Hand-over note after the visit to a group that runs clinics, hotels and bank branches.

They want a wheeled reception robot with a screen for a face, a nodding head and two arms. It greets visitors, leads them to a room, waves, shakes hands and passes a leaflet. Their desks are understaffed. We plan 800 a year.

- Arms: six powered axes each, fingers included; payload 0.2 kg.
- Size: at most 1350 mm high, and 720 mm wide with the arms hanging. At most 55 kg, so that two people can lift it.
- Screen: at least 10 inches, readable standing and from a wheelchair.
- Floors: indoors and dry. At least 0.9 m/s, thresholds of 20 mm, lift gaps of 30 mm and ramps of 6 degrees. It must hold on a ramp without power.
- It must notice people, glass walls and stair edges.
- People lean on it: it should stand a steady push of 20% of its weight at its shoulders, from any side.
- Power: 25.2 V, 75 W on average, 8 hours on a charge.
- Their docks stay. The robot must turn on the spot between kerbs 550 mm apart, then back straight into the dock. Two live pads, 220 mm between centres and 25 mm above the floor, sit on ramps that lie 70 to 138 mm either side of the middle. The hand charger has a two-pole plug for a 16 mm panel socket.
- Emergency stop to ISO 13850: all motors dead, speech still on.
- Works cost: aim for 7,000 euros, with tooling written off over three years.

We assemble, wire and test in house and have a small machine shop. Around us are the usual suppliers for plastics, composites, castings, sheet and tube work, turned parts, rubber, printed parts, coatings and circuit boards.

The designer's answer:

**What the brief comes down to**

Three demands pull against each other: a small footprint, a head and arms carried high, and visitors who lean on them. I plan for 45 kg. A first sum of the parts gives nearer 49, so I use the heavier figure where weight hurts.

**Staying upright between the kerbs**

Turning on the spot between kerbs 550 apart asks for a round base. I make it 528 across, which leaves 11 mm a side. With the shoulders at 970, the push that tips the robot, as a share of its weight, is the distance from the middle to the tipping edge divided by 970.

Three driven omni wheels on a 240 mm radius put that edge at 120 mm: 12%. Two driven wheels at the sides and a castor at each end give 154 mm: 16%. Swivelling castors would need room to turn and so stand further in. I therefore use fixed forks with 100 mm omni wheels, 205 ahead of and behind the axle.

A black acetal skid at each corner, 6 mm off the floor, moves the edges out to about 205. The robot leans nearly 4 degrees before a skid lands, which costs about 20 mm: (205 - 20) / 970 = 19%. A longer wheelbase would pass 20%, but the kerbs forbid it.

**Keeping both tyres on the floor**

On a threshold, rigid driven wheels between two castors would hang in the air. The axle is therefore sprung, with 12.5 mm of travel down and 11 up; a 20 mm step asks for 10, and the foot of a ramp for 205 x tan 6° / 2 = 10.8.

Separately sprung wheels lose. With tyres 210 from the middle, 11 mm of travel is used up at 2 x 64 N x 0.21 m = 27 N m, which is only 28 N at the shoulders. Two steel ties join both wheel carriers into one axle, which slides on four 16 mm rods in long ball bushes, so the body cannot roll on its springs.

Each spring gives 2.9 N/mm x 17.5 mm = 51 N. With about 8 kg of axle the tyres press with 280 N. A castor carrying 100 N needs 100 x tan 53° = 133 N to climb 20 mm; the tyres grip with 140 N at a friction of 0.5, too close without a run-up.

On the ramp each motor needs 49 x 9.81 x sin 6° x 0.08 / 2 = 2.0 N m of its rated 4. Spring brakes of 3 N m per wheel hold 75 N against the slope's 50. The carriers are milled from aluminium bar, because bearing and bush seats must lie true to each other.

**A frame that stands without its covers**

Load-bearing shells would save parts, but every repair would then dismantle the robot. Instead a 4 mm steel chassis plate carries posts, an aluminium deck, four uprights and a waist plate. Sheet metal is laser-cut, and bent where needed; 800 a year does not pay for stamping dies.

One extruded section, 26 x 56 with a cable channel and two screw ports, serves as rear posts, uprights and shoulder beam. That is 2.3 m a robot, or 1.8 km a year, enough for our own die.

The lidar hangs in an 18 mm slot between base and body. Five sonars behind a perforated band and two in the chest find glass. Ten downward sensors find stair edges, the outer ones in the tyres' tracks.

**A face for two eye heights**

An eye at 1.6 m, one metre away, looks down on a screen centred at 1.04 m by 29 degrees. The 11.6 inch screen leans back 30 degrees, and the head nods 15 each way for seated visitors.

Arms hung from the waist would have to swing clear of the 436 mm ball head. I put the shoulders on the head's own nodding axis, on a fixed beam inside the ball: the head nods and the arms stay still. Two 10 mm aluminium plates carry beam and head from behind, with the harness between them. A fixed shield in the neck, 2.5 mm off the ball, covers the slot through which they enter.

**Eleven joints from two modules**

The outstretched arm, 1.9 kg at 0.17 m plus 0.2 kg at 0.43 m, needs 4 N m; I count 5. Even 3 kg at 0.15 m ahead of the head's axis is 4.4 N m. The elbow needs about 1.1 N m. So a large servo, 8 N m rated and 12 peak, drives head, shoulder pitch and shoulder roll. A medium one, 3 and 5 N m, drives arm twist, elbow and wrist. At 90 degrees a second, 8 N m is 12.6 W from a 22 W motor.

Bought joint modules would take too much of the 7,000 euros. We need 8,800 joints a year, so die-cast aluminium cases pay. Each holds a bought planetary gearmotor, a hardened 4:1 spur stage and a hollow shaft. In the large servo two ball bearings 37 apart carry the arm's tilt: 5 / 0.037 = 135, say 140 N each. A tolerance ring slips at 14 N m (7 in the medium) if somebody forces the arm. The shaft is stainless 303, which leaves the angle sensor's magnet alone.

Small bus servos close the fingers: 0.2 kg at 0.09 m is 0.18 N m against 0.5 rated.

The arm's brackets are bent steel. At 14 N m a 36 x 3 leg sees 3 x 14,000 / (36 x 9) = 130 MPa of shear, about 225 equivalent, and more beside its holes. The upper arm's 24 x 3 strap bends at up to 6 x 14,000 / (24 x 9) = 390 MPa. Soft aluminium sheet and mild steel would yield, so they are C45, hardened to 30 HRC, good for 600.

**Skins and hands**

Thermoformed skins need bosses glued in; printed ones cost too much labour at this volume. The covers are injection-moulded ABS, mostly 3 mm thick on the body and about 2 on the arms, with screw wells along the mould's pull. To save tools, the seams in the slot deck and round the rear socket panel are only grooves, and the shoulder's ball covers fit both arms. Fingers and thumbs are silicone.

**Power, stop and cables**

The battery holds 25.2 V x 30 Ah = 756 Wh; the day takes 600. Its 42 cells of 5 Ah, 21.7 across and 70 long, lie crosswise in five layers of up to nine, which takes 195 x 109 of the case's 230 x 135. At 70 g each they make up 2.9 of the pack's 4.8 kg. It lies low, under a steel strap. Two sprung contacts 220 apart meet the dock, and a 16 mm socket at the back takes the hand charger.

The stop button's two contacts open a relay and a transistor switch in series. The wheel brakes then close; the computers have their own rail.

Each arm's bus runs from servo to servo through the hollow shafts, with loose cores that wind round each other at a joint.

**Building and opening it**

Servos are built first. Then come chassis and axle, posts and bottom band, deck, frame and battery, neck, head, arms, and last the body covers. The rear shell's leads are long enough to plug in with the shell 300 mm off its seat. Glass and display come off the face as one unit, under a taped bezel.

**Check against the brief**

- Volume of 800: the processes suit it; our hours for some four robots a working day are yet to be summed.
- Height 1214 of 1350, width 642 of 720 with arms hanging: met. Mass 45 to 49 kg of 55: met, to be weighed.
- Six axes an arm, 0.2 kg, nodding head: met on torque, 5 N m of 8 at the shoulder. Arms and head have no brakes and sink against their gears when power goes. Whether that can trap a hand must be worked out; if so, they need brakes.
- Screen of 11.6 inches for 10, leaning back, and nodded to 15 degrees for the 11 of a seated eye at 1.2 m: met.
- Speed: 750 degrees a second on 160 mm tyres is 1.05 m/s against 0.9, met. Ramp and parking: met when taken straight; entered aslant, a skid drags on the floor, so the controller must enter ramps squarely.
- Gap of 30 mm: a castor sinks 2.3 mm and the skids have 6; met.
- Threshold of 20 mm: to be tested. Both tyres meet the edge together and need a friction of tan 41° = 0.88, where I count on 0.5, so from a standstill against it they slip, and the robot needs a run-up. The edge then takes (0.88 - 0.5) / (1 + 0.88 x 0.5) x 280 N = 74 N over at most 80 x sin 41° = 53 mm, or 3.9 J; at 0.5 m/s the robot brings 45 x 0.5² / 2 = 5.6 J. Taken aslant, a skid can touch. The controller therefore backs off and takes each edge forward, squarely and at that speed.
- Push of 20%: missed. The worst direction gives 19%, and an estimated 17% once the springs give. With a tenth in hand for that estimate, the shoulders must come down to 0.17 x 970 / 0.22 = 750 mm, on shorter uprights, and a push test must confirm it. The screen sinks to 0.82 m, still within the nod's reach; electronics, chest sensors, stop button and a bell that clears the lower hands must be laid out anew.
- Eight hours: to be tested. Aged to 80% of its capacity, the pack still gives 0.8 x 756 = 605 Wh for the day's 600; one of 25 Ah would fall short once it had lost 5%. Electronics rated at 55 W leave the drives 20 of the 75; their average must be worked out, and the pack enlarged if it is higher.
- Charger: two poles, 16 mm, met. Dock: the sizes fit, but the kerbs leave only 11 mm a side, and the skids and two floor sensors clear the ramps' lanes by only 2 mm, so docking is to be tested.
- People, glass and stairs: missed for glass behind, which needs rear sonars; the rest is to be tested. The four slot posts hide narrow sectors from the lidar. Braking takes 370 mm from 1.05 m/s and 30 from 0.3, but the floor sensors lead the castors by 32: the cameras must see edges sooner, and blind travel must be slower than 0.3.
- Emergency stop: missed on height; the button must rise from 0.59 m past the 0.6 of ISO 13850. The circuit's performance level must be calculated, and the whole tested.
- Cost: not costed; parts, labour and tooling over 2,400 robots must be set against the 7,000 euros. Our own servos, the shared extrusion, laser-cut sheet and shared mouldings serve it.

The model that follows still has high shoulders. They hold up its release: it could topple onto a visitor.

design.py (build123d, millimetres) builds the pieces and their assembly, and ends with product, the parts list, where each made piece names the folder of its shop programs. Its other words: bodies: what moves as one, the first standing still; joins: how the copies of a body hold; joints: a tree, each at 0 in the pose drawn; stops: copies that meet at the end of a range; couples: gears, screws, belts and cables; rolls: how it runs on the floor; springs: their two ends; cables: drawn only; order: each copy with the way it comes from, and how far; show: about six seconds of the product at work; along: threaded on before the wire is fixed; yearly: how many are made in a year; spec: the ratings, loads, sizes and flows of such a product; drives: what moves each axis; tools: tool points with their payload. Part 1 of 5:

FILE: design.py
"""Wheeled reception robot: two driven wheels, a nodding ball head and two arms of six axes. Its front is -y, its left arm +x."""

import math
from collections import defaultdict
from contextlib import contextmanager
from functools import cache
from types import SimpleNamespace as Sizes

from build123d import *


# ---------------------------------------------------------------- sizes: general
FAR = 1300  # past every piece
SEAM, BOND = 0.4, 0.15  # between two covers; under a window, for its adhesive
BELL_SEAM, RIB_T, RIB_H, RIB_L = 0.8, 1.8, 7, 6  # the bell's halves, and the ribs that keep them flush
GLUE_PLAY, SEAT_FIT = 0.06, 0.01  # on the diameter: room for adhesive; a bearing's seat, N7, and a servo's shaft in it, k6
DRAFT = 0.7  # bosses and die-cast walls, degrees
BODY_WALL, LIMB_WALL = 3, 2
CREASE, FEATHER = 25, 118  # degrees by which two faces turn at a corner that is rounded, and at an edge that is blunted
EDGE_LAND, EDGE_R, GATE_FLAT = 0.7, 0.3, 0.5  # a moulding's slanted edges end in a land or a radius; a flat sinks a gate's vestige
BEND, HARD_BEND = 1.25, 1.5  # inside bend radius in thicknesses; the same in C45
CLEAR = {2: 2.4, 2.5: 2.9, 2.9: 3.2, 3: 3.4, 3.5: 3.9, 4: 4.5, 5: 5.5, 6: 6.6}  # ISO 273 medium
PITCH = {2: 0.4, 2.5: 0.45, 3: 0.5, 4: 0.7, 5: 0.8, 6: 1}
WELL = {2.5: (5.4, 8, 1.8), 2.9: (6.2, 9, 2), 3: (6.4, 9.2, 2), 4: (8.6, 12, 3)}  # screw: bore, outside, floor
WELL_HOLE = {**CLEAR, 4: 5.2}  # the large covers' sizes scatter more
POST = {2.9: (2.4, 5.8, 26), 3.5: (2.9, 7, 32), 4: (5.6, 11, 60)}  # screw: pilot (M4: for its insert), outside, pilot's depth
INSERT_L, LEAD_IN = 8, 0.4  # the chamfer at the mouth of a seat

# ---------------------------------------------------------------- sizes: base
BASE_R, BAND_Z, BASE_Z, BASE_TOP = 264, 29, 68, 179
TONGUE_T, TONGUE_L, TONGUE_PLAY = 1.8, 4, 0.6  # the covers' lower edges stand between the bottom band's wall and its ribs
BAND_RIBS = [turn + s * angle for turn in (0, 180) for s in (1, -1) for angle in (4, 25, 47)]
GRILLE_Z, GRILLE_H, GRILLE_ARC, GRILLE_T = 134, 48, 68.5, 0.8  # the arc ends at the centres of the round ends
GRILLE_HOLE, GRILLE_PITCH, GRILLE_ROWS = 3.5, 5, 9  # staggered at 60 degrees, 44% open
SONAR_ANGLES, SONAR_W, SONAR_H = (-59, -30, 0, 30, 59), 44, 22
SONAR_R = BASE_R - (GRILLE_T + BODY_WALL) / 2  # the middle of the wall behind the grille
DECK_R, DECK_Z, DECK_T = 260, 177, 2.5
DECK_PANEL, DECK_GROOVE = [(79, -107), (146, 0), (141, 124)], (1, 0.5)  # one side of the middle panel; its seam's width and depth
DECK_SLOT_AT, DECK_SLOT, DECK_NOTCH_AT, DECK_NOTCH, DECK_HOLE_AT, DECK_HOLE = (46, 197), (42, 3), (26, 252), (22, 8), (168, 159), 4
CHASSIS_R, CHASSIS_Z, CHASSIS_T = 252, 36, 4
FLOOR = CHASSIS_Z + CHASSIS_T
WHEEL_D, WHEEL_W, WHEEL_X, WHEEL_BAY, TYRE_RINGS = 160, 44, 210, (184, 80), (9.5, 13)
AXLE_Z, AXLE_D = WHEEL_D / 2, 15
DROOP, BUMP = 12.5, 11
CARRIER_X, CARRIER_L, CARRIER_W, CARRIER_H = 131, 52, 116, 60
CARRIER_TOP = FLOOR + DROOP + CARRIER_H
TIE_T, TIE_H, TIE_SCREWS = 2, 30, (138, 176)  # two ties make one axle of both carriers, so that the body cannot roll on its springs
WHEEL_BEARING, MOTOR_PILOT, MOTOR_SCREWS, COUPLING_L = (15, 32, 9), 36, 44, 21  # bearing 6002
KEY_W, KEY_L, KEY_X, SET_SCREW_X, SHAFT_END = 5, 20, 68, 8, 92  # key DIN 6885 A; from the carrier's inner face
MOTOR_D, MOTOR_L, MOTOR_SHAFT, MOTOR_KEY, SET_SCREW_ACCESS = 52, 128, 10, (3, 12, 9.5), 6  # the key comes with the motor: width, length, middle
GUIDE_X, GUIDE_Y, GUIDE_D, GUIDE_BUSH, BUSH_SEAT = 159, 36, 16, (28, 70), 57  # ball bush LM16LUU: the four carry the body's rolling moment
TOWER_Z, TOWER_T, TOWER_W, TOWER_Y, TOWER_FOOT = 160, 4, 36, 72, 95
# 2.9 N/mm and 50 N as fitted: the tyres carry 280 N and each castor 100, so they push a castor up a 20 mm step (133 N), and the body stays level up to 40 N m of pitch
SPRING = Sizes(wire=2.8, outer=35, coils=6.5, free=65, fitted=TOWER_Z - CARRIER_TOP)
BUFFER_D, BUFFER_T, BUFFER_Z = 27, 5.6, CARRIER_TOP - BUSH_SEAT + GUIDE_BUSH[1] + BUMP  # its bore grips the rod
CASTOR_Y, CASTOR_D, CASTOR_W, CASTOR_H, CASTOR_HOLES = 205, 100, 32, 110, (60, 40)  # omni wheels need no room to swivel, and so stand at the very ends
CASTOR_ROLLERS, CASTOR_BAY, CHASSIS_BAY = 9, (40, 100), (142, 150)  # in each row; the band's opening; the chassis's width and inner end
BRIDGE_T, BRIDGE_X, BRIDGE_FOOT, BRIDGE_Y, BRIDGE_TAB = 4, 76, 99, (160, 232), (45, 251)
CLIFF_FRONT, CLIFF_D = [(60, -237), (123, -210), (198, -140)], 16  # the outer one runs in the tyre's track
CLIFF_REAR = [(x, -y) for x, y in CLIFF_FRONT[::2]]
CLIFF_AT = [(s * x, y) for s in (1, -1) for x, y in CLIFF_FRONT + CLIFF_REAR]
CONTACT_AT, CONTACT_SIZE = [(s * 110, 165) for s in (1, -1)], (30, 44)  # the dock's ramps pass between the rear castor and the skids
SKID_AT, SKID_T, SKID_L, SKID_ROOM = (145, 183), 10, 36, 1.5  # its seat under the chassis; its gap to the band
SKID_LIFT, SKID_SOLE, SKID_RAMP, SKID_NOSE = 6, (6, 14), 40, 22  # the sole's height and its ends, outward of the seat's middle; the ramps rise past a 20 mm step
SKID_R, SKID_TAB, SKID_TAB_PLAY, SKID_HOLES, SKID_CLEAR, SKID_PILOT = 1.5, (7, 3), 0.6, 20, 4.2, (2.8, 11)
DRIVER_Y, DRIVER_SIZE, DRIVER_HOLES = 76, (96, 60, 28), 108
BAND_SCREWS = [(s * x, y) for s in (1, -1) for x, y in ((205, -108), (205, 108), (70, -60))]
DECK_SCREWS, DECK_END_SCREWS = ([(s * x, t * y) for s in (1, -1) for t in (1, -1)] for x, y in ((GUIDE_X, 57), (52, 185)))

# ---------------------------------------------------------------- sizes: body frame
PROFILE_W, PROFILE_L, PROFILE_WALL, PORT = 26, 56, 3, 21
FRONT_POST, FRONT_POST_SIZE, FRONT_PORT, REAR_POST = (122, -78), (14, 30), 8, (124, 92)
HARNESS_HOLE, HARNESS_Z, CABLE_HOLE, LIDAR_CABLE, BUSH_L = 18, 80, 12, (100, 0), 6
UPPER_Z, PLATE_T, UPPER_R = 222, 4, 245
UPRIGHT_X, UPRIGHT_Y, WAIST_Z, WAIST_R = 70, 70, 640, 172
BATTERY_SIZE, BATTERY_PAD, STRAP_T, STRAP_W, STRAP_FOOT = (108, 230, 135), 3, 1.5, 50, 134
BATTERY_FOAM = 4  # the pad as cut; the strap squeezes it to BATTERY_PAD
LIDAR_D, LIDAR_LOW, LIDAR_HOLES = 72, 180, 60
PANEL_T, PANEL_Y, PANEL_Z, PANEL_W = 4, UPRIGHT_Y - PROFILE_L / 2, (385, 600), 100
PANEL_SCREWS = [(s * UPRIGHT_X, z) for s in (1, -1) for z in (397, 588)]
COMPUTER_Z, COMPUTER_SIZE, COMPUTER_HOLES = 492, (166, 120, 45), (180, 90)
POWER_Z, POWER_SIZE, POWER_DROP, STANDOFF = 492, (104, 180, 1.6), 10, 10  # the board's middle lies POWER_DROP under its zero
POWER_SCREWS = [(s * (POWER_SIZE[0] / 2 - 5), t * (POWER_SIZE[1] / 2 - 5) - POWER_DROP) for s in (1, -1) for t in (1, -1)] + [(0, -17)]  # the fifth takes the push of the plugs
FAN, FAN_HOLES, FAN_T, BODY_FAN = 50, 40, 15, (132, 427)
SOCKETS = {"left wheel": (-30, -84), "charge": (-14, -66), "battery": (8, -66), "right wheel": (30, -84), "left arm": (-30, 69), "head servo": (-10, 69), "head": (9, 69), "right arm": (28, 69),
           "stop": (-40, 57), "computer": (-26, 57), "data": (-5, 57), "lights": (14, 57), "fan": (24, 57), "switch": (35, 57), "control": (-5, 48), "battery data": (42, -18),
           "release": (41, -27), "charger": (-4, -84)}  # on the power board
APRON_Y, APRON_W, APRON_LOW = -154, 80, 530
LIGHT_D, LIGHT_T, LIGHT_HOLES, LIGHT_SOCKET = 32, 1.2, 24, 11
DOME_LIGHTS, SLOT_LIGHTS = [(-60, -10), (60, -10)], [(170, 0), (-170, 0)]

# ---------------------------------------------------------------- sizes: bell, collar and neck
BELL_ROWS = [(261, 197), (258.5, 260), (253.5, 330), (244, 410), (232, 480), (217.5, 540), (202, 590), (184, 636)]  # radius, height
WINDOW_Z, WINDOW_W, WINDOW_H, WINDOW_T, WINDOW_SINK = 559, 252, 74, 2, 1.2
WINDOW_SLOTS = [(0, 575, 50, 18), (0, 545, 72, 22), (97, 558, 42, 18), (-97, 558, 42, 18)]  # x, z, width, height
BELL_POSTS = [(s * x, y, z) for s in (1, -1) for x, y, z in ((170, -165, 252), (140, -85, 618))]  # a driver from the back passes beside battery and uprights
BELL_WELLS = [(s * x, y, z) for s in (1, -1) for x, y, z in ((120, 210, 246), (224, PANEL_Y, 427), (62, 160, 616))]
BELL_RIBS = (250, 290, 500, 540)  # heights; front and rear half in turn
STOP_AT, STOP_TILT, STOP_HOLE = (0, 187, 588), 15, 16.2
SWITCH_AT, SWITCH_HOLE = (0, 246, 300), 19.2
REAR_PANEL_Z, REAR_PANEL, PANEL_GROOVE = 473, (104, 68, 8), (0.8, 0.5)  # its seam is a groove in the one moulding
RELEASE_AT, INLET_AT = ((s * 25, 225, REAR_PANEL_Z) for s in (1, -1))  # the brakes' release switch, and the socket for a charger's cable
COLLAR_TOP, COLLAR_R, COLLAR_BORE, COLLAR_BEVEL, COLLAR_POSTS = 676, 167, 141, (6, 2), (156, (-80, -45, 45, 80))
DOME_TOP, DOME_RIM = 717, 150
NECK_ROWS = [(636, 184, 184), (676, 167, 171), (720, 154, 169), (760, 156, 176), (800, 166, 192), (850, 176, 212), (900, 181, 231), (950, 184, 251)]  # height, half width, depth
NECK_CUT, RIM_IN, RIM_H = 46.5, 10, 8
SCOOP_Y, SCOOP_ROWS, SCOOP_X = 108, [(650, 165), (720, 118), (760, 66), (812, 3)], 170  # height, and how far the sides come forward at SCOOP_X
DISH_R, SPINE_HOLE = 223, (92, 786, 870)
CAP_AT, CAP_TILT, CAP_D, CAP_H = (0, 211, 833), -23, 110, 9
NECK_WELLS = [(s * x, y, z) for s in (1, -1) for x, y, z in ((149, 30, 670), (35, 186, 822))]
NECK_POSTS = [(s * x, y, z) for s in (1, -1) for x, y, z in ((98, 152, 820), (70, 106, 715))]
SPINE_X, SPINE_T, SPINE_FEET, SPINE_LEAN, PIVOT_SPIGOT, THICK_WASHER = 30, 10, (68, 136), 47, 12, (6.4, 17, 3)

# ---------------------------------------------------------------- sizes: head
HEAD_Z, HEAD_R = 970, 218
FACE_LEAN, FACE_AT, FLOOR_AT, FACE_R, FACE_T = 30, 149, 128, 156.5, 2.5  # distances from the head's centre
SCREEN, DISPLAY, DISPLAY_BACK = (257, 144), (268, 158), FLOOR_AT + 2  # 11.6 inch panel
GLASS_R, GLASS_T, GLASS_BED, GLASS_LAP = FACE_R - 1, 2, 1, 6
FLOOR_SCREWS, FACE_SCREWS, FACE_FLANGE = (160, 172), (208, 256), 170  # the front shell's, under the glass; the glass carrier's, under the bezel
EYE_AT, EYE_SIZE, EYE_SCREWS, EYE_CABLE = (0, 112), (30, 24, 12), [(22, 0), (-22, 0)], 14  # the camera behind the glass, above the screen
SPLIT_LEAN, SPLIT_AT = 47.5, -5
LIP_T, LIP_H, LIP_PLAY, LIP_ARCS = 1.2, 3, 0.3, [(48, 64), (116, 132), (-132, -48)]  # the rear shell's lip in the front one's rebate; degrees
PEG_D, PEG_L, PEG_Y, PEG_PLAY = 5, 3, 80, 0.3  # two pegs centre the front shell on the frame
SHELL_SCREWS = [(s * 124, 163, 24) for s in (1, -1)]
CHIN_SCREWS = [(s * 73, -174, -50) for s in (1, -1)]  # driven from the front, under the glass carrier
RING_DROP, BARREL_R, BARREL_X, BLACK_R, LAND_X = 15, 122, 205, 102, 219
CONE_DROP, CONE_R, CONE_X, CONE_HOLE = 7, 68, 231, 73.5
RIDGE_R, RIDGE_W, CROWN_R, CROWN_AT, CROWN_W, CROWN_LEAN = 222, 78, 213, (0, -8, 33), 73, -20
CROWN_HOLE, CROWN_PITCH, CROWN_T = 3.6, 6, 1.6
CROWN_SIDE_PITCH, CROWN_SIDE_ROWS = 1.3, [(214, 1, 30), (218, 0.5, 27), (222, 1, 21), (226, 2.5, 12)]  # degrees; radius, first hole, holes
MICROPHONE_Z, MICROPHONE, MICROPHONE_PAD, MICROPHONE_CABLE = 219, (70, 10), 3, 8  # on a flat under the crown's mesh
SHIELD_T, SHIELD_ARC, SHIELD_HOLE = 2.5, 40, (84, -36, 52)  # half its angle; its hole's width and ends
HEAD_SLOT = (88, 164)  # it stays under the shield through the whole nod
CHIN_DIP, CHIN_SIZE, CHIN_T = 33.5, (56, 26), 1.4
VENT_RISE, VENT_SIZE, VENT_PITCH, VENTS = 34, (84, 2.4), 5.5, 5
VOICE_DIP, VOICE_HOLE, VOICE_PITCH = 66, 3, 7
FRAME_T, FRAME_X, FRAME_V, FRAME_LIP = 4, 102, 146, 66
BEAM_Y, BEAM_Z, BEAM_X, END_T = 62, 5, 149, 5  # from the head's centre
HEAD_COMPUTER, HEAD_COMPUTER_AT, HEAD_COMPUTER_HOLES = (126, 76, 20), -83, (140, 56)
SPEAKER, SPEAKER_HOLES, SPEAKER_AT = 52, 42, (32, -5)
PIVOT_BEARING, PIVOT_FLOAT = (10, 19, 5), 0.1  # flanged bearing F6800

# ---------------------------------------------------------------- sizes: arms
SHOULDER_X, UPPER_ARM, FOREARM = 272, 208, 128
BALL_R, BALL_FLATS, BALL_BEVEL, BALL_NECK, BALL_END, BALL_POST = 49, (-34.3, 38), 60.6, 37.5, -38.5, 38  # the neck ends 2.5 off the shoulder cone
FORK_R, FORK_GAP, FORK_RISE, ARM_WAIST, CHEEK_CAP, CAP_NOTCH = 52, 39, 9, 31.5, 31, (2.2, 5)
UPPER_ROWS = [(41.5, -58), (35, -176), (29, -184)]  # radius, height from the shoulder
UPPER_SCREWS, UPPER_JOINT = [(28, -62), (-28, -62), (29, -116), (-29, -116), (27, -166)], -6
PAD_W, PAD_Z, PAD_T = 52, (-45, -133), 4.5
FOIL_T, UPPER_FOIL, UPPER_FOIL_TURN, FOREARM_FOIL = 0.3, (20, -70, -108), -20, (36, -50, -98)  # touch foils behind the pads: width, top, lower end
ROLL_Y, STRAP_KNEE, STRAP_Y, STRAP_SCREWS = -35, -26.7, -22, (-72, -110)
ARM_T, ELBOW_T, WASHER_T, IDLER = 3, 2.5, 1, (10, 12, 7, (18, 1))  # bracket sheet; flanged bush 10 x 12 x 7
ELBOW_RISE, ELBOW_REAR, DRUM_Y, DRUM_R, CUP_SCREWS = 23, 28.5, -5, 29, [(6, 6), (6, -6)]
DRUM_TAPER, INNER_BEVEL, OUTER_BEVEL = 0.7, 1.2, 2.2  # the drum's rims; the forearm pad swings past the outer one
FOREARM_ROWS, FOREARM_SWELL = [(45.5, 22), (36.5, -118), (33, -127)], 0.3
FOREARM_SIDE = [(52, 13), (-13, 17), (-17.5, 11), (-52, -96), (-52, -150), (52, -150)]
FOREARM_SCREWS, FOREARM_FIXES = [(-29, -70), (-27, -108), (32, -42), (27, -108)], (-22, -54)
CRADLE_Z, CRADLE_T, CRADLE_PLAY = -115.5, 0.9, 0.15  # a rib in each half closes round the wrist servo
ELBOW_GAP, ELBOW_FLOOR, PANEL_SINK = 33.5, [(-60, -56), (-20, -38), (20, -38), (30.6, -26)], 1
CUFF_TOP, CUFF_END, CUFF_L, CUFF_CUT, CUFF_SLANT, CUFF_T = (32, 33), (37, 47), 105, 70, 37, 3.5
LAMP_Z, LAMP_D, LAMP_RING, LAMP_T = -52, 48, 56, 1.2
PALM_R, PALM_H, THUMB_AT, THUMB_WAY, THUMB_ROOT = 160, 9, (-10, -30), (-0.15, -0.38, -0.91), 3
KNUCKLE, FINGER_Y, FINGER_D, FINGER_PITCH = (12, -62), 4.5, 17, 16.4
FINGER_ROOT, FINGER_JOINTS, FINGER_TIPS = -37, (-45, -64.5), (-91, -93, -91.5, -89)  # from the knuckle axis; index first
LEVER, LEVER_SHAFT, LEVER_PLAY, LEVER_BARB = (10, 5, 6, -56), 5, 0.04, 0.6
FINGER_PIN_Z = FINGER_ROOT - 0.5  # across lever and knuckles
THUMB_SEAT, THUMB_TENON, THUMB_CORE, THUMB_WASHER = 7.6, (5, 5, 1.8), (8, 19, 3), (2.7, 8, 0.8)  # the core's width, reach and key hole
GRIP_FOOT, GRIP_T, GRIP_POSTS, GRIP_CABLE, GRIP_SIDES = -28, 2.5, [(-5, -22), (-5, 22)], (-4, -2), (-22, 23.8)  # the finger bracket
GRIP_HALF, GRIP_RAIL, GRIP_RIB, GRIP_HOLE = 26, 15, 1.1, 16  # it bears on two ribbed rails in the cuff; the plug passes its bush
FINGER_SERVO, FINGER_SCREWS = (15, 25, 38.5), [(KNUCKLE[0], -5), (KNUCKLE[0], -18)]
PALM_SCREWS, PALM_SEAT = [(-17.5, 15), (-17.5, -15)], 1

# ---------------------------------------------------------------- sizes: the maker's two servo modules
PINION_TEETH, GEAR_TEETH, BACKLASH, CLUTCH_T, CLUTCH_FIT, SPINDLE_FLAT, JOURNAL_PLAY = 17, 68, 0.04, 0.5, 0.04, 0.5, 0.04
LARGE = Sizes(name="Large", module=0.6, face=8, gearhead=(28, 32), can=(24, 16), pilot=14, motor_holes=11, spindle=5, journal=(8, 10, 5), boss=13.5, plate=3, length=62, wall=2,
              stem=10, rear=(8, 16, 5), rear_bearing="688", rear_sink=1.5, front=(15, 24, 5), bearing="6802", clip=Sizes(groove=14.3, lug=3.6, back=2.2, gap=3.3, hole=1.7, edge=1.2),
              horn=28, horn_t=4, horn_holes=10.5, spigot=12, screw=3, small=2.5, columns=[(37, 13), (37, -13), (-25.6, 0)], column=2.8, extra=(6.5, 9),
              screws=("M2.5x6", "M2.5x8"), torque=(8, 12))
MEDIUM = Sizes(name="Medium", module=0.4, face=6.5, gearhead=(22, 28), can=(20, 16), pilot=10, motor_holes=8.5, spindle=4, journal=(6, 8, 5), boss=11.5, plate=2.5, length=61, wall=1.7,
               stem=8, rear=(8, 9, 6), rear_bearing=None, rear_sink=0, front=(10, 19, 5), bearing="6800", clip=Sizes(groove=9.6, lug=3.3, back=1.8, gap=2.4, hole=1.5, edge=0.8),
               horn=22, horn_t=3.5, horn_holes=8.3, spigot=8, screw=2.5, small=2, columns=[(s * 11.8, t * 13.6) for s in (1, -1) for t in (1, -1)], column=2.4, extra=(5.5, 7.5),
               screws=("M2x6", "M2x6"), torque=(3, 5))
WEB_T, CLIP_T, CLIP_GROOVE, SHAFT_BORE, BUSH_PLAY, MOTOR_FLOAT, MOTOR_ACCESS = 2, 1, 1.1, 5, 0.05, 0.3, 3.2
for size in (LARGE, MEDIUM):
    size.centres = size.module * (PINION_TEETH + GEAR_TEETH) / 2
    size.pocket = size.module * (GEAR_TEETH + 2) / 2 + 0.8
    size.bay = size.gearhead[0] / 2 + MOTOR_FLOAT
    size.nose_z = size.length - size.horn_t - 0.5
    size.seat_z = size.nose_z - size.front[2] - 0.8
    size.gear_z = size.seat_z - 0.5 - size.face
    size.floor_z = size.gear_z - 0.4
    size.web_z = size.floor_z - WEB_T
    size.foot_z = size.gear_z - CLIP_GROOVE - size.clip.edge
    size.case_z = size.seat_z + 1
    size.cover_z = size.case_z + size.plate
    size.rear_seat = size.rear[1] - (SEAT_FIT if size.rear_bearing else 0), size.rear_sink + size.rear[2]  # across, deep
    size.pinion_l = size.nose_z - 0.2 - size.gear_z
    size.cover_taps, size.back_taps = 2.5 * size.small, 2.8 * size.screw
    size.tail = size.can[0] + 2 * MOTOR_FLOAT  # the hole in a bracket, for the motor's end
    size.motor_screws = [(size.centres, s * size.motor_holes) for s in (1, -1)]
BOARD_Z, BOARD_T, BOARD_R, BOARD_W, BOARD_NOTCH, BOARD_HOLES, GROMMET = 6, 1, 14.7, 25, 10.5, [(-9.6, 7), (-9.6, -7)], (2.6, 4, 2.4, (6, 1))
MOTOR_PADS, HALL_PADS, LEAD_PADS, TOUCH_PADS, PLUG_NOTCH = (7.9, 9), (7.8, -9), (-9.5, 0), (-12.4, 0), 13
PLUG_SLOT = (PLUG_NOTCH, 3, 1)  # the bus lead's plug, 12 x 2, passes through it
MAGNET, MAGNET_Z, SENSOR_R = (7, 11, 4), 9.1, 5.4  # about 55 mT at the sensor
TUBE_Z, TUBE_WALL, TUBE_RIBS = MAGNET_Z + MAGNET[2] + 0.5, 1.8, (72, -72, 144, -144)  # the tube holds a second ball bearing (large) or a bush (medium) 37 behind the first
REAR_PLAY, REAR_SHOULDER = 0.03, 1  # on the diameter: retaining compound in the second bearing; the step behind its outer ring
END_GAP = 0.25  # between the shaft's shoulder and the floor that stops it
SPIGOT_H, LINER_L, LINER_COLLAR, DOWEL, DOWEL_HOLE = 1.5, 8, (7.8, 2), (3, 8), 3.1
STOCK, MOUTH = 0.4, 0.6  # left on die castings for machining; the chamfer where the cable leaves a shaft

# ---------------------------------------------------------------- sizes: the charger's socket GX16 and the fingers' spring pin ISO 8752
CIRCULAR_GX_RING = 2  # pins on the circle
CIRCULAR_GX_MID = 0  # pins in the middle, 0 or 1
CIRCULAR_GX_PC = 7.6  # pins' circle
CIRCULAR_GX_PIND = 2  # pin diameter
CIRCULAR_GX_THREAD = 16  # thread, pitch 1 mm
CIRCULAR_GX_FRONT = 11.5  # from the panel's back to the front end
CIRCULAR_GX_FLANGE = 19  # flange diameter
CIRCULAR_GX_FT = 2.5  # flange thickness
CIRCULAR_GX_REAR = 16  # diameter behind the flange
CIRCULAR_GX_BACK = 7.5  # from the panel's back to the insert's end
CIRCULAR_GX_CUP = 4.5  # length of the solder cups
CIRCULAR_GX_L = 23.5  # length overall
CIRCULAR_GX_INSIDE = 13.2  # bore for the plug
CIRCULAR_GX_NUT = 18  # nut across flats
CIRCULAR_GX_NUTT = 2  # nut thickness
SPRING_PIN_D = 4  # nominal diameter: that of the drilled hole
SPRING_PIN_L = 30  # length
SPRING_PIN_WALL = 0.8  # wall thickness
SPRING_PIN_CHAMFER = 0.75  # length of the tapered ends
SPRING_PIN_SLOT = 0.48  # slot width, fitted

# ---------------------------------------------------------------- pose and ranges, degrees from the hanging arm
AXES = ("shoulder pitch", "shoulder roll", "arm twist", "elbow", "wrist twist", "fingers")
POSE = {"left": (-32, 15, 0, 53, 3, 0), "right": (-10, 21, -12, 79, -12, 0)}
RANGES = ((-60, 180), (0, 100), (-90, 90), (0, 100), (-90, 90), (0, 60))  # the controller's limits; within them it must also keep the hands off the body
NOD = 15  # each way

# ---------------------------------------------------------------- frames
HERE = Location()
ALONG_X, ALONG_Y = Plane.YZ.location, Rot(-90, 0, 0)  # local z runs along +x, +y
FRONT = Plane.XZ.location  # local x, y are x, z; local z runs to the front
FACE = Rot(90 - FACE_LEAN, 0, 0)  # in the head; local z is the screen's normal
SPLIT = Rot(SPLIT_LEAN, 0, 0)  # in the head; local z is the front shell's way out
CROWN = Rot(CROWN_LEAN, 0, 0)
CHIN, VOICE, VENT = Rot(90 + CHIN_DIP, 0, 0), Rot(90 + VOICE_DIP, 0, 0), Rot(VENT_RISE - 90, 0, 0)
NECK_PLANE = Pos(0, 0, COLLAR_TOP) * Rot(NECK_CUT, 0, 0)
CAP, STOP, SWITCH = Pos(*CAP_AT) * Rot(CAP_TILT - 90, 0, 0), Pos(*STOP_AT) * Rot(STOP_TILT - 90, 0, 0), Pos(*SWITCH_AT) * ALONG_Y
RELEASE, INLET = Pos(*RELEASE_AT) * ALONG_Y, Pos(*INLET_AT) * ALONG_Y
PALM = Pos(0, 0, -CUFF_CUT) * Rot(0, CUFF_SLANT, 0) * Rot(180, 0, 0)  # in the left hand; local z points out of the cuff


# ---------------------------------------------------------------- ways of building
def at(origin, z=(0, 0, 1), x=None):
    return Plane(origin, x_dir=x, z_dir=z).location


def tan(degrees):
    return math.tan(math.radians(degrees))


def polar(r, degrees):
    return r * math.cos(math.radians(degrees)), r * math.sin(math.radians(degrees))


def corners(w, h):
    return [(s * w / 2, t * h / 2) for s in (1, -1) for t in (1, -1)]


def four_ways(point):
    return corners(2 * point[0], 2 * point[1])


def figure(*run, r=0):
    """A flat outline: a point is reached by a line, a list of two by an arc, a longer list by a smooth curve. r rounds the corners."""
    with BuildSketch() as sketch:
        with BuildLine():
            here = run[0]
            for step in (*run[1:], run[0]):
                if isinstance(step, list):
                    (ThreePointArc if len(step) == 2 else Spline)(here, *step)
                elif math.dist(here, step) > 1e-6:
                    Line(here, step)
                here = step[-1] if isinstance(step, list) else step
        make_face()
        if r:
            fillet(sketch.vertices(), r)
    face = sketch.face()
    return face if face.normal_at().Z > 0 else -face


def oblong(w, h, r=0):
    """A rectangle with round corners; r = h / 2 gives round ends."""
    with BuildSketch() as sketch:
        if r == h / 2:
            SlotOverall(w, h)
        elif r:
            RectangleRounded(w, h, r)
        else:
            Rectangle(w, h)
    return sketch.face()


def flatted(d):
    """The section of a motor's spindle, with its flat at +x."""
    flat = d / 2 - SPINDLE_FLAT
    half = math.sqrt(d * d / 4 - flat * flat)
    return figure((flat, half), [(-d / 2, 0), (flat, -half)])


def hexagon(r):
    return figure(*(polar(r, 60 * k) for k in range(6)))


def slab(face, low, high, place=HERE):
    return place * Solid.extrude(Pos(0, 0, low) * face, (0, 0, high - low))


def block(x, y, z, place=HERE):
    (x0, x1), (y0, y1), (z0, z1) = sorted(x), sorted(y), sorted(z)
    return place * Solid.make_box(x1 - x0, y1 - y0, z1 - z0, Plane((x0, y0, z0)))


def above(low, place=HERE):
    return block((-FAR, FAR), (-FAR, FAR), (low, low + 2 * FAR), place)


def below(high, place=HERE):
    return above(high - 2 * FAR, place)


def rod(place, d, low, high, lean=0):
    """A round bar, d across at its low end; lean widens it upward."""
    foot = Plane((0, 0, low))
    return place * (Solid.make_cone(d / 2, d / 2 + (high - low) * tan(lean), high - low, foot) if lean else Solid.make_cylinder(d / 2, high - low, foot))


def spun(*run, place=HERE):
    """A body of revolution through points (radius, height)."""
    return place * Solid.revolve(FRONT * figure(*run), 360, Axis.Z)


def globe(r, place=ALONG_X, cut=0.97):
    """A ball, flattened at both poles, where other features take over."""
    high, rim = r * cut, r * math.sqrt(1 - cut * cut)
    return spun((0, -high), (rim, -high), [(r, 0), (rim, high)], (0, high), place=place)


def vault(r, low, top):
    """The run of a spherical cap from its rim (r, low) to its top on the axis."""
    ball = (r * r + (top - low) ** 2) / (2 * (top - low))
    return (r, low), [(r / 2, top - ball + math.sqrt(ball ** 2 - r * r / 4)), (0, top)]


def curve_through(body, place, angles):
    """How far the body's skin is from the place's origin, in its plane, at each angle."""
    plane = Plane(place)
    rays = [Axis(plane.origin, plane.from_local_coords((*polar(1, a), 0)) - plane.origin) for a in angles]
    return [max((p - ray.position).dot(ray.direction) for p, _ in body.find_intersection_points(ray)) for ray in rays]


def strip(path, t, low, high, place=HERE, bend=BEND):
    """Bent sheet: path gives the corners of one face, the metal lies to its left, and it runs from low to high along the place's z."""
    points = [Vector(*p) for p in path]
    ways = [(b - a).normalized() for a, b in zip(points, points[1:])]
    left = [Vector(-w.Y, w.X) for w in ways]
    sides = []
    for shift in (0, t):
        run = [tuple(points[0] + left[0] * shift)[:2]]
        for corner, a, b, m, n in zip(points[1:], ways, ways[1:], left, left[1:]):
            turn = math.copysign(1, a.cross(b).Z)
            r = bend * t + (t if turn > 0 else 0)
            centre = corner + (m + n) * (turn * r / (1 + m.dot(n)))
            run += [tuple(centre - k * (turn * r - shift))[:2] for k in (m, (m + n).normalized(), n)]
        sides.append([*run, tuple(points[-1] + left[-1] * shift)[:2]])
    run = []
    for side in (sides[0], sides[1][::-1]):
        run += [side[0], *(step for k in range(1, len(side) - 1, 3) for step in (side[k], side[k + 1:k + 3])), side[-1]]
    return slab(figure(*run), low, high, place)


def cut(*tools):
    add(list(tools), mode=Mode.SUBTRACT)


def keep(tool):
    add(tool, mode=Mode.INTERSECT)


def drill(d, points, place=HERE, low=-FAR, high=FAR):
    cut(*(rod(place * Pos(*p), d, low, high) for p in points))


def tap(d, points, place, deep):
    """Blind threads that go down from the place's plane, drilled three pitches further."""
    drill(d, points, place, -deep, 1)
    drill(d - PITCH[d], points, place, -deep - 3 * PITCH[d], 0)


def seat_bore(place, d, deep, lead=LEAD_IN):
    """A seat that goes down from the place's plane, with a chamfer at its mouth."""
    return spun((0, -deep), (d / 2, -deep), (d / 2, -lead), (d / 2 + lead, 0), (0, 0), place=place)


def well(place, screw, long, grow=0):
    """The outside of a screw well, whose floor stands on the place."""
    return rod(place, WELL[screw][1] + 2 * grow, -grow, long, DRAFT)


def well_bore(place, screw, long):
    bore, _, floor = WELL[screw]
    return rod(place, bore, floor, long, DRAFT) + rod(place, WELL_HOLE[screw], -1, floor + 1)


def post(place, screw, long):
    """A cored screw post, whose top lies on the place."""
    pilot, outside, deep = POST[screw]
    flipped, straight = place * Rot(180, 0, 0), INSERT_L if screw == 4 else 1
    core = spun((0, -1), (pilot / 2, -1), (pilot / 2, straight), (pilot / 2 - (deep - straight) * tan(DRAFT), deep), (0, deep), place=flipped)
    return rod(flipped, outside, 0, long, DRAFT) - core


def creases(body, inside=True, least=CREASE):
    """The edges at which two faces turn by more than least degrees: the inside corners, or the outside ones."""
    sides = defaultdict(list)
    for face in body.faces():
        for edge in face.edges():
            sides[edge].append((face.normal_at(edge @ 0.5), edge % 0.5))
    pairs = [(edge, *pair) for edge, pair in sides.items() if len(pair) == 2]
    return [edge for edge, (n, along), (m, _) in pairs if n.get_angle(m) > least and (n.cross(m).dot(along) < 0) == inside]


def off_bosses(edges, bosses):
    """Those of the edges that belong to no well or post."""
    axes = [Axis(place.position, Plane(place).z_dir) for place, _, _ in bosses]
    return [edge for edge in edges if all((edge @ 0.5 - axis.position).cross(axis.direction).length > 0.65 * (POST | WELL)[screw][1] for axis, (_, screw, _) in zip(axes, bosses))]


def well_mouths(body, wells):
    """The edges at which the wells break through a curved skin."""
    edges = [edge for edge in creases(body, False) if edge.geom_type != GeomType.CIRCLE]
    others = off_bosses(edges, wells)
    return [edge for edge in edges if edge not in others]


def hollow(outside, room, half, wells=(), posts=(), r=0):
    """A moulded cover: what lies in half of the skin between outside and room, with its wells and posts (place, screw, length). r rounds the corners between its walls."""
    bosses = [*(well(*w) for w in wells), *(post(*p) for p in posts)]
    with BuildPart() as cover:
        add(outside)
        keep(half.fuse(*bosses) if bosses else half)
        cut(room.cut(*bosses) if bosses else room)
        if r:
            fillet(off_bosses(creases(cover.part), [*wells, *posts]), r)
        if wells:
            cut(*(well_bore(*w) for w in wells))
    return cover.part


def common(*bodies):
    with BuildPart() as shared:
        add(bodies[0])
        for body in bodies[1:]:
            keep(body)
    return shared.part


def right_hand(left):
    with BuildPart() as piece:
        add(left)
        mirror(about=Plane.YZ, mode=Mode.REPLACE)
    return piece.part


# ---------------------------------------------------------------- covers of the base
FRONT_HALF, REAR_HALF = above(SEAM / 2, FRONT), above(SEAM / 2, ALONG_Y)
BAND_WELLS = [(at((x, y, CHASSIS_Z), (0, 0, -1)), 4, 14) for x, y in BAND_SCREWS]
BASE_WELLS = {t: [(at((s * BRIDGE_TAB[0], t * BRIDGE_TAB[1], GRILLE_Z), (0, t, 0)), 4, 16) for s in (1, -1)] for t in (1, -1)}
DECK_WELLS = [(at((x, y, z)), 4, DECK_Z + 5 - z) for points, z in ((DECK_SCREWS, TOWER_Z + TOWER_T), (DECK_END_SCREWS, CASTOR_H + BRIDGE_T)) for x, y in points]


def radial(angle, z):
    """On the base's axis, with local z pointing outward at that angle from the front."""
    return Pos(0, 0, z) * Rot(0, 0, angle) * FRONT


def band_body(inset):
    low, r, top = BAND_Z + inset, BASE_R - inset, BASE_Z - SEAM + inset
    return spun((0, low), (r - 5, low), [(r - 2.2, low + 1.2), (r - 1, low + 4)], (r, top), (0, top))


def band_rib():
    inner, back, low, top = CHASSIS_R + 1, BASE_R - BODY_WALL - 2 * TONGUE_PLAY - TONGUE_T, BASE_Z - TONGUE_L - 1, BASE_Z - SEAM
    side = figure((inner, BAND_Z + 2), (BASE_R - 3, BAND_Z + 2), (BASE_R - 1.5, low), (back + 0.2, low), (back - 0.4, top), (inner + 0.5, top))
    return slab(side, -2, 2, FRONT) & slab(figure((-1.2, BAND_Z), (1.2, BAND_Z), (0.8, BASE_Z), (-0.8, BASE_Z)), 0, FAR, ALONG_X)


def make_bottom_band():
    with BuildPart() as band:
        add(hollow(band_body(0), band_body(BODY_WALL), above(0), BAND_WELLS))
        add([Rot(0, 0, angle) * band_rib() for angle in BAND_RIBS])
        with BuildSketch():
            with Locations((WHEEL_X, 0), (-WHEEL_X, 0)):
                RectangleRounded(2 * (WHEEL_X - WHEEL_BAY[0]), 2 * WHEEL_BAY[1], 6)
            with Locations((0, CASTOR_Y), (0, -CASTOR_Y)):
                RectangleRounded(*CASTOR_BAY, 6)
            with Locations(*CLIFF_AT):
                Circle(CLIFF_D / 2 + 0.2)
            with Locations(*CONTACT_AT):
                RectangleRounded(CONTACT_SIZE[0] + 2, CONTACT_SIZE[1] + 2, 4)
            with Locations(*four_ways(SKID_AT)):
                RectangleRounded(SKID_T + 2 * SKID_ROOM, SKID_L + 2 * SKID_ROOM, SKID_ROOM)
        extrude(amount=CHASSIS_Z, mode=Mode.SUBTRACT)
    return band.part


def base_body(inset):
    return rod(HERE, 2 * (BASE_R - inset), BASE_Z - 20 * inset, BASE_TOP + 20 * inset)


def base_cover(half, wells):
    """Its tongue hooks into the bottom band."""
    wall = BASE_R - BODY_WALL
    outer, low = wall - TONGUE_PLAY, BASE_Z - TONGUE_L
    tongue = spun((outer - TONGUE_T, low), (outer - 0.6, low), (outer, low + 1.5), (outer, BASE_Z), (wall + 1, BASE_Z), (wall + 1, BASE_Z + 6), (wall, BASE_Z + 6), (outer - TONGUE_T, BASE_Z + 2))
    draft = spun((outer, BASE_Z), (BASE_R + 1, BASE_Z + 0.8), (BASE_R + 1, BASE_Z - 1))
    return hollow(base_body(0), base_body(BODY_WALL), half, wells) + (tongue & half) - draft


def wrapped_slot(angle, arc, high):
    """Seen from the front: a round-ended slot that lies in the wall behind the grille, with its ends' centres arc degrees to each side of angle."""
    ends = [[(SONAR_R * math.sin(math.radians(angle + s * arc) + s * u / SONAR_R), GRILLE_Z + s * v) for u, v in (polar(high / 2, a) for a in range(-90, 91, 30))] for s in (1, -1)]
    return figure(ends[0][0], ends[0][1:], ends[1][0], ends[1][1:])


def grille_outline(grow=0):
    """The round-ended strip, with edges that stand square on the base."""
    wedge, half = figure((0, 0), polar(FAR, -90 - GRILLE_ARC), (0, -FAR), polar(FAR, GRILLE_ARC - 90)), GRILLE_H / 2 + grow
    return slab(wedge, GRILLE_Z - half, GRILLE_Z + half).fuse(*(rod(radial(s * GRILLE_ARC, GRILLE_Z), 2 * half - 0.02, 200, 300) for s in (1, -1)))


def make_front_base_cover():
    """The sonars' openings run along the mould's pull; those at the sides are also cut square to the wall, which leaves their ends blunt."""
    with BuildPart() as cover:
        add(base_cover(FRONT_HALF, BASE_WELLS[-1]))
        cut(grille_outline(SEAM) - base_body(GRILLE_T))
        cut(*(slab(wrapped_slot(a, 2.4, SONAR_H), 0, FAR, FRONT) for a in SONAR_ANGLES))
        cut(*(slab(oblong(SONAR_W - SEAM, SONAR_H - SEAM, (SONAR_H - SEAM) / 2), 200, 300, radial(a, GRILLE_Z)) for a in SONAR_ANGLES if a))
    return cover.part


def make_rear_base_cover():
    with BuildPart() as cover:
        add(base_cover(REAR_HALF, BASE_WELLS[1]))
    return cover.part


def grille_holes():
    """Staggered rows: length along the strip, height."""
    half = math.radians(GRILLE_ARC) * (BASE_R - GRILLE_T / 2)
    count, (shift, rise) = int(half / GRILLE_PITCH) + 5, polar(GRILLE_PITCH, 60)
    spots = [(k * GRILLE_PITCH + row % 2 * shift, (row - GRILLE_ROWS // 2) * rise) for row in range(GRILLE_ROWS) for k in range(-count, count)]
    return [(u, v) for u, v in spots if math.hypot(max(abs(u) - half, 0), v) < GRILLE_H / 2 - GRILLE_PITCH]


def make_sonar_grille():
    with BuildPart() as grille:
        add(rod(Rot(0, 0, 90), 2 * BASE_R, BASE_Z, BASE_TOP))
        cut(rod(Rot(0, 0, 90), 2 * (BASE_R - GRILLE_T), 0, FAR))
        keep(grille_outline())
        cut(*(rod(radial(math.degrees(u / (BASE_R - GRILLE_T / 2)), GRILLE_Z + v), GRILLE_HOLE, BASE_R - 2, BASE_R + 1) for u, v in grille_holes()))
    return grille.part


def deck_body(inset):
    top = DECK_Z - inset
    return spun((0, top), (DECK_R - 22 - inset / 4, top), (DECK_R - inset, top - 6), (DECK_R - inset, DECK_Z - 9 - inset), (0, DECK_Z - 9 - inset))


def deck_seams():
    """Round the middle panel, and from it out to both sides; they are grooves in one moulding"""
    wide = DECK_GROOVE[0]
    with BuildSketch() as panel:
        add(figure(*DECK_PANEL, *((-x, y) for x, y in DECK_PANEL[::-1]), r=6))
    with BuildSketch() as seams:
        Rectangle(2 * DECK_R - 10, wide)
        add(panel.face())
        add(Face(panel.face().outer_wire().offset_2d(-wide)), mode=Mode.SUBTRACT)
    return slab(seams.face(), DECK_Z - 7, FAR)


def make_slot_deck():
    with BuildPart() as deck:
        add(hollow(deck_body(0), deck_body(DECK_T), above(0)))
        add([well(*w) & below(DECK_Z - 1) for w in DECK_WELLS])
        cut(*(well_bore(*w) for w in DECK_WELLS))
        with BuildSketch():
            for (x, y), (w, h) in ((FRONT_POST, FRONT_POST_SIZE), (REAR_POST, (PROFILE_W, PROFILE_L))):
                with Locations((x, y), (-x, y)):
                    RectangleRounded(w + 2, h + 2, 2)
            with Locations(*four_ways(DECK_SLOT_AT)):
                SlotOverall(*DECK_SLOT)
            with Locations(*four_ways(DECK_NOTCH_AT)):
                SlotOverall(*DECK_NOTCH, rotation=90)
            with Locations(*four_ways(DECK_HOLE_AT)):
                Circle(DECK_HOLE / 2)
        extrude(amount=FAR, mode=Mode.SUBTRACT)
        cut(deck_seams() - deck_body(DECK_GROOVE[1]))
    return deck.part


# ---------------------------------------------------------------- bell, collar and dome
BELL_FRONT_POSTS = [(at(p, (0, 1, 0)), 4, 58) for p in BELL_POSTS]
BELL_REAR_WELLS = [(at(p, (0, 1, 0)), 4, 90) for p in BELL_WELLS]

COLLAR_FIXES = [(at((*polar(COLLAR_POSTS[0], a - 90), WAIST_Z + PLATE_T), (0, 0, -1)), 3.5, 40) for a in COLLAR_POSTS[1]]


@cache
def bell_body(inset):
    """The bell; an inner body runs on past both open ends."""
    rows = [(r - inset * math.hypot(1, (b[0] - a[0]) / (b[1] - a[1])), z) for (r, z), a, b in zip(BELL_ROWS, BELL_ROWS[:1] + BELL_ROWS, BELL_ROWS[1:] + BELL_ROWS[-1:])]
    (r0, z0), (r1, z1), past = rows[0], rows[-1], 40 * max(inset, 0)
    return spun((0, z0 - past), (r0, z0 - past), rows[0], rows[1:], (r1, z1 + past), (0, z1 + past))


def button_pockets(inset):
    """Dishes in the back of the bell for the stop button, the two switches and the charge socket."""
    return [rod(place * Rot(0, 0, 180), 34 + 1.2 * inset, -inset, high - inset, 25) for place, high in ((STOP, 30), (SWITCH, 30), (RELEASE, 14), (INLET, 14))]


def window_prism(grow):
    return slab(Pos(0, WINDOW_Z) * oblong(WINDOW_W + 2 * grow, WINDOW_H + 2 * grow, WINDOW_H / 2 + grow), 0, FAR, FRONT)


def bell_shell(t, ribs, dishes=(), wells=(), posts=()):
    """The front (t = -1) or rear half. Ribs at its seam reach behind the other half's wall."""
    half, root = above(BELL_SEAM / 2, at((0, 0, 0), (0, t, 0))), 65
    outside, room = (bell_body(inset).cut(*dishes(inset)) if dishes else bell_body(inset) for inset in (0, BODY_WALL))
    with BuildPart() as shell:
        add(hollow(outside, room, half, wells, posts, BODY_WALL / 2 if dishes else 0))
        for z in ribs:
            r, grow = curve_through(bell_body(BODY_WALL), Pos(0, 0, z + RIB_T), [0])[0] - 0.3, (root + RIB_L) * tan(DRAFT)
            plan = figure((r - RIB_H, -t * RIB_L), (r - 0.8, -t * RIB_L), (r, t * BELL_SEAM), (r + 2, t * BELL_SEAM), (r + 2, t * root), (r - RIB_H - grow, t * root))
            side = figure((-t * RIB_L, z - RIB_T / 2), (t * root, z - RIB_T / 2 - grow), (t * root, z + RIB_T / 2 + grow), (-t * RIB_L, z + RIB_T / 2))
            rib = common(slab(plan, 0, FAR), slab(side, 0, FAR, ALONG_X), bell_body(BODY_WALL / 2))
            add([rib, rib.mirror(Plane.YZ)])
    return shell.part


def make_front_bell_shell():
    with BuildPart() as shell:
        add(bell_shell(-1, BELL_RIBS[::2], posts=BELL_FRONT_POSTS))
        cut(window_prism(0.4) - bell_body(WINDOW_SINK + BOND))
        cut(window_prism(-6))
    return shell.part


def make_rear_bell_shell():
    (w, h, r), (wide, deep) = REAR_PANEL, PANEL_GROOVE
    outer, inner = (slab(Pos(0, REAR_PANEL_Z) * oblong(w - 2 * less, h - 2 * less, r - less), -FAR, 0, FRONT) for less in (0, wide))
    with BuildPart() as shell:
        add(bell_shell(1, BELL_RIBS[1::2], button_pockets, BELL_REAR_WELLS))
        cut(*(rod(place, d, -6, 1) for place, d in ((STOP, STOP_HOLE), (SWITCH, SWITCH_HOLE), (RELEASE, SWITCH_HOLE), (INLET, STOP_HOLE))))
        cut(outer.cut(inner, bell_body(deep)))
    return shell.part


def make_sensor_window():
    with BuildPart() as window:
        add(bell_body(WINDOW_SINK - WINDOW_T))
        keep(window_prism(0))
        cut(bell_body(WINDOW_SINK))
        cut(*(slab(Pos(x, z) * oblong(w, h, h / 2), 0, FAR, FRONT) for x, z, w, h in WINDOW_SLOTS))
    return window.part


def collar_body(inset):
    (r, z), top = BELL_ROWS[-1], COLLAR_TOP - inset
    slope = (r - COLLAR_R) / (COLLAR_TOP - z)
    low = z + SEAM - inset
    return spun((0, low), (r - inset * (1.1 - slope), low), (COLLAR_R - inset * (1.1 - slope), top), (0, top))


def make_waist_collar():
    with BuildPart() as collar:
        add(hollow(collar_body(0), collar_body(BODY_WALL), FRONT_HALF, posts=COLLAR_FIXES, r=BODY_WALL / 2))
        cut(spun((0, WAIST_Z), (COLLAR_BORE, WAIST_Z), (COLLAR_BORE, COLLAR_TOP - COLLAR_BEVEL[1]), (COLLAR_BORE + COLLAR_BEVEL[0], COLLAR_TOP), (0, COLLAR_TOP)))
    return collar.part


def parabola(y, reach):
    """What lies in front of a curve that is at y in the middle and comes forward by reach at SCOOP_X."""
    curve = Edge.make_bezier((-SCOOP_X, y - reach), (0, y + reach), (SCOOP_X, y - reach))
    return Wire([curve, *Wire.make_polygon([(SCOOP_X, y - reach), (SCOOP_X, -250), (-SCOOP_X, -250), (-SCOOP_X, y - reach)], close=False).edges()])


def dome_body(inset):
    seat = COLLAR_TOP - BODY_WALL - inset
    low = seat - LIMB_WALL
    return spun((0, low), (DOME_RIM + inset, low), (DOME_RIM + inset, seat), *vault(COLLAR_BORE - 0.5 - 0.6 * inset, seat, DOME_TOP - inset))


def make_waist_dome():
    with BuildPart() as dome:
        add(dome_body(0))
        cut(dome_body(LIMB_WALL))
        keep(slab(Face(parabola(SCOOP_Y - 1, SCOOP_ROWS[0][1] - 8)), 0, 2 * FAR))
    return dome.part


# ---------------------------------------------------------------- neck
NECK_FRAME_WELLS = [(at(p, (0, 1, 0)), 4, 90) for p in NECK_WELLS]
NECK_JOINTS = [(at(p, (0, 1, 0)), 2.9, 70) for p in NECK_POSTS]
RIM_ANGLES = range(-6, 187, 8)


@cache
def neck_loft(inset):
    (z0, a0, b0), (z1, a1, b1) = NECK_ROWS[:2]
    rows = [(2 * z0 - z1, 2 * a0 - a1, 2 * b0 - b1), *NECK_ROWS]
    return Solid.make_loft([Pos(0, 0, z) * Rot(0, 0, -90) * Wire([Edge.make_ellipse(b - 1.06 * inset, a - 1.06 * inset)]) for z, a, b in rows])


@cache
def neck_body(inset):
    return neck_loft(inset) + rod(CAP * Rot(180, 0, 0), CAP_D + 2 - 1.2 * inset, inset, 30, 28)


def make_outer_neck_cover():
    half = REAR_HALF & below(0, NECK_PLANE) & above(NECK_ROWS[0][0] + SEAM)
    with BuildPart() as cover:
        add(hollow(neck_body(0), neck_body(BODY_WALL), half, NECK_FRAME_WELLS + NECK_JOINTS, r=BODY_WALL / 2))
        fillet(well_mouths(cover.part, NECK_FRAME_WELLS + NECK_JOINTS), EDGE_R)
        fillet(creases(cover.part, False, FEATHER), EDGE_R)
    return cover.part


@cache
def neck_rim(inset):
    """The bevelled rim that stands on the neck's slanted edge."""
    reach = curve_through(neck_loft(0), NECK_PLANE, RIM_ANGLES)
    levels = ((1.6 * inset - RIM_IN / RIM_H, -1), (RIM_IN + 0.35 * inset, RIM_H - inset))
    curves = [[polar(r - less, a) for r, a in zip(reach, RIM_ANGLES)] for less, _ in levels]
    return Solid.make_loft([NECK_PLANE * Pos(0, 0, h) * figure(c[0], c[1:]).outer_wire() for c, (_, h) in zip(curves, levels)], ruled=True)


@cache
def neck_scoop(inset):
    """What the inner cover leaves free: a scoop round the dome and a dish round the head."""
    scoop = Solid.make_loft([Pos(0, 0, z) * parabola(SCOOP_Y + inset, reach * (1 - inset / 130)) for z, reach in SCOOP_ROWS])
    return scoop + globe(DISH_R + inset, Pos(0, 0, HEAD_Z) * ALONG_X * Rot(0, 0, 135))


def make_inner_neck_cover():
    under = below(SEAM / 2, NECK_PLANE)
    room = (neck_rim(BODY_WALL) + under) - neck_scoop(BODY_WALL)
    with BuildPart() as cover:
        add(neck_rim(0) + under)
        keep(block((-200, 200), (-40, 260), (COLLAR_TOP + SEAM, HEAD_Z)))
        cut(neck_scoop(0))
        cut(room.cut(*(post(*p) for p in NECK_JOINTS)))
        fillet(off_bosses(creases(cover.part, least=CREASE + 10), NECK_JOINTS), BODY_WALL / 2)
        cut(block((-SPINE_HOLE[0] / 2, SPINE_HOLE[0] / 2), (0, FAR), SPINE_HOLE[1:]))
        fillet([edge for edge in creases(cover.part, False, FEATHER) if edge.center().Z > DOME_TOP], EDGE_R)
        foot = COLLAR_TOP + SEAM + EDGE_LAND
        toes = [Solid.extrude(Pos(0, 0, 1) * face, (0, 0, -3)) for face in (neck_rim(0) & above(foot)).faces().group_by(Axis.Z)[0]]
        cut(block((-FAR, FAR), (-FAR, BODY_WALL), (COLLAR_TOP, foot + 0.5)).cut(*toes))  # the rim's two feet end in a land
    return cover.part


def cap_body(inset):
    r, top = CAP_D / 2 - 2 * inset, CAP_H - inset
    return spun((0, -inset), (r, -inset), *vault(r - 0.1, 2.2 - 0.8 * inset, top))


def make_neck_cap():
    with BuildPart() as cap:
        add(cap_body(0))
        cut(cap_body(LIMB_WALL))
    return cap.part


# ---------------------------------------------------------------- head; its two shells are drawn in the frame SPLIT
IN_SPLIT = SPLIT.inverse()
SHELL_JOINTS = [(Pos(*p) * Rot(180, 0, 0), 4, 122) for p in SHELL_SCREWS]
CHIN_JOINTS = [(Pos(*p), 4, 150) for p in CHIN_SCREWS]
FRAME_SCREWS = corners(*FLOOR_SCREWS) + corners(*FACE_SCREWS)
CAMERA_FIXES = [(x + EYE_AT[0], y + EYE_AT[1]) for x, y in EYE_SCREWS]
HEAD_COMPUTER_SCREWS = [(x, y + HEAD_COMPUTER_AT) for x, y in corners(*HEAD_COMPUTER_HOLES)]


def crest(half_width):
    """A disc with bevelled sides, which gives the crown its width."""
    return spun((0, -half_width - 14), (165, -half_width - 14), (265, -half_width + 20), (265, half_width - 20), (165, half_width + 14), (0, half_width + 14), place=ALONG_X * Rot(0, 0, -90))


@cache
def head_body(inset, front):
    """The ball with its shoulder barrels, and the face and ridge (front) or the crown's tail (rear)."""
    r, end = BARREL_R - inset, BARREL_X + 30 * max(inset, 0)
    barrel = [(0, 140), (r + 22, 140), [(r + 5.5, 167), (r, BARREL_X - 12)], (r, end), (0, end)]
    seam = SPLIT * Rot(0, 90, 0) * Rot(0, 0, 0 if front else 180)
    with BuildPart() as head:
        add(globe(HEAD_R - inset, seam, 0.92))
        add([spun(*barrel, place=Pos(0, 0, -RING_DROP) * seam * Rot(turn, 0, 0)) for turn in (0, 180)])
        if front:
            add(common(globe(RIDGE_R - inset, ALONG_X * Rot(0, 0, -90)), crest(RIDGE_W - inset), above(inset, at((0, -16, HEAD_R), (0, 1, -0.5))), above(100)))
            cut(above(FLOOR_AT - inset, FACE), above(MICROPHONE_Z - inset, CROWN))
            if inset:
                fillet(head.faces().filter_by(Plane(FACE)).edges(), inset / 2)
        else:
            add(common(globe(CROWN_R - inset, Pos(*CROWN_AT) * seam), crest(RIDGE_W - inset), above(20), above(60, ALONG_Y)))
    return IN_SPLIT * head.part


def sideways(place):
    """Where the place's z leaves the ball, looking along the y of the frame SPLIT, as the moulds' slides do."""
    point = (IN_SPLIT * place * Pos(0, 0, HEAD_R)).position
    return at(point, (0, math.copysign(1, point.Y), 0), (1, 0, 0))


def chin_prism(grow):
    return slab(oblong(CHIN_SIZE[0] + 2 * grow, CHIN_SIZE[1] + 2 * grow, CHIN_SIZE[1] / 2 + grow), -12, 12, sideways(CHIN))


def chin_hole():
    return rod(sideways(CHIN), 16, -7, 5, 1)


def seam_lip(play=0):
    """Where the seam runs over the plain ball; with play, the rebate that takes it."""
    inner, low = HEAD_R - BODY_WALL - play, SPLIT_AT - SEAM / 2 - 1
    outer, top = inner + LIP_T + 2 * play, SPLIT_AT + LIP_H + play
    ring = spun((inner, low), (outer, low), (outer, top - 1), (outer - 0.4, top), (inner, top))
    return [ring & slab(figure((0, 0), polar(FAR, a - play), polar(FAR, b + play)), -FAR, FAR) for a, b in LIP_ARCS]


def make_front_head_shell():
    face = IN_SPLIT * FACE
    with BuildPart() as shell:
        add(hollow(head_body(0, True), head_body(BODY_WALL, True), above(SPLIT_AT + SEAM / 2), CHIN_JOINTS, SHELL_JOINTS, BODY_WALL / 2))
        cut(*seam_lip(LIP_PLAY))
        add([spun((0, 1.5), (PEG_D / 2, 1.5), (PEG_D / 2, 0.5 - PEG_L), (PEG_D / 2 - 0.5, -PEG_L), (0, -PEG_L), place=Pos((face * Pos(0, y, FRAME_TOP)).position)) for y in (PEG_Y, -PEG_Y)])
        for d, points in ((5.6, FRAME_SCREWS + HEAD_COMPUTER_SCREWS), (4.4, CAMERA_FIXES), (EYE_CABLE, [EYE_AT])):
            cut(*(rod(Pos((face * Pos(x, y, FLOOR_AT - BODY_WALL / 2)).position), d, -5, 5) for x, y in points))
        cut(slab(oblong(150, 90, 10), -20, 20, Pos((face * Pos(0, 0, FLOOR_AT)).position)))  # for the display's cable
        cut(rod(Pos((IN_SPLIT * CROWN * Pos(0, 0, MICROPHONE_Z - BODY_WALL / 2)).position), MICROPHONE_CABLE, -16, 16))  # the microphones' pad seals it
        cut(chin_prism(0.4) - globe(HEAD_R - CHIN_T - BOND), chin_hole())
    return shell.part


def vent_slots():
    return [slab(Pos(0, (k - VENTS // 2) * VENT_PITCH) * oblong(*VENT_SIZE, VENT_SIZE[1] / 2), -16, 30, sideways(VENT)) for k in range(VENTS)]


def voice_holes():
    return [rod(sideways(VOICE) * Pos(i * VOICE_PITCH, j * VOICE_PITCH), VOICE_HOLE, -12, 8) for i in range(-3, 4) for j in range(-2, 3)]
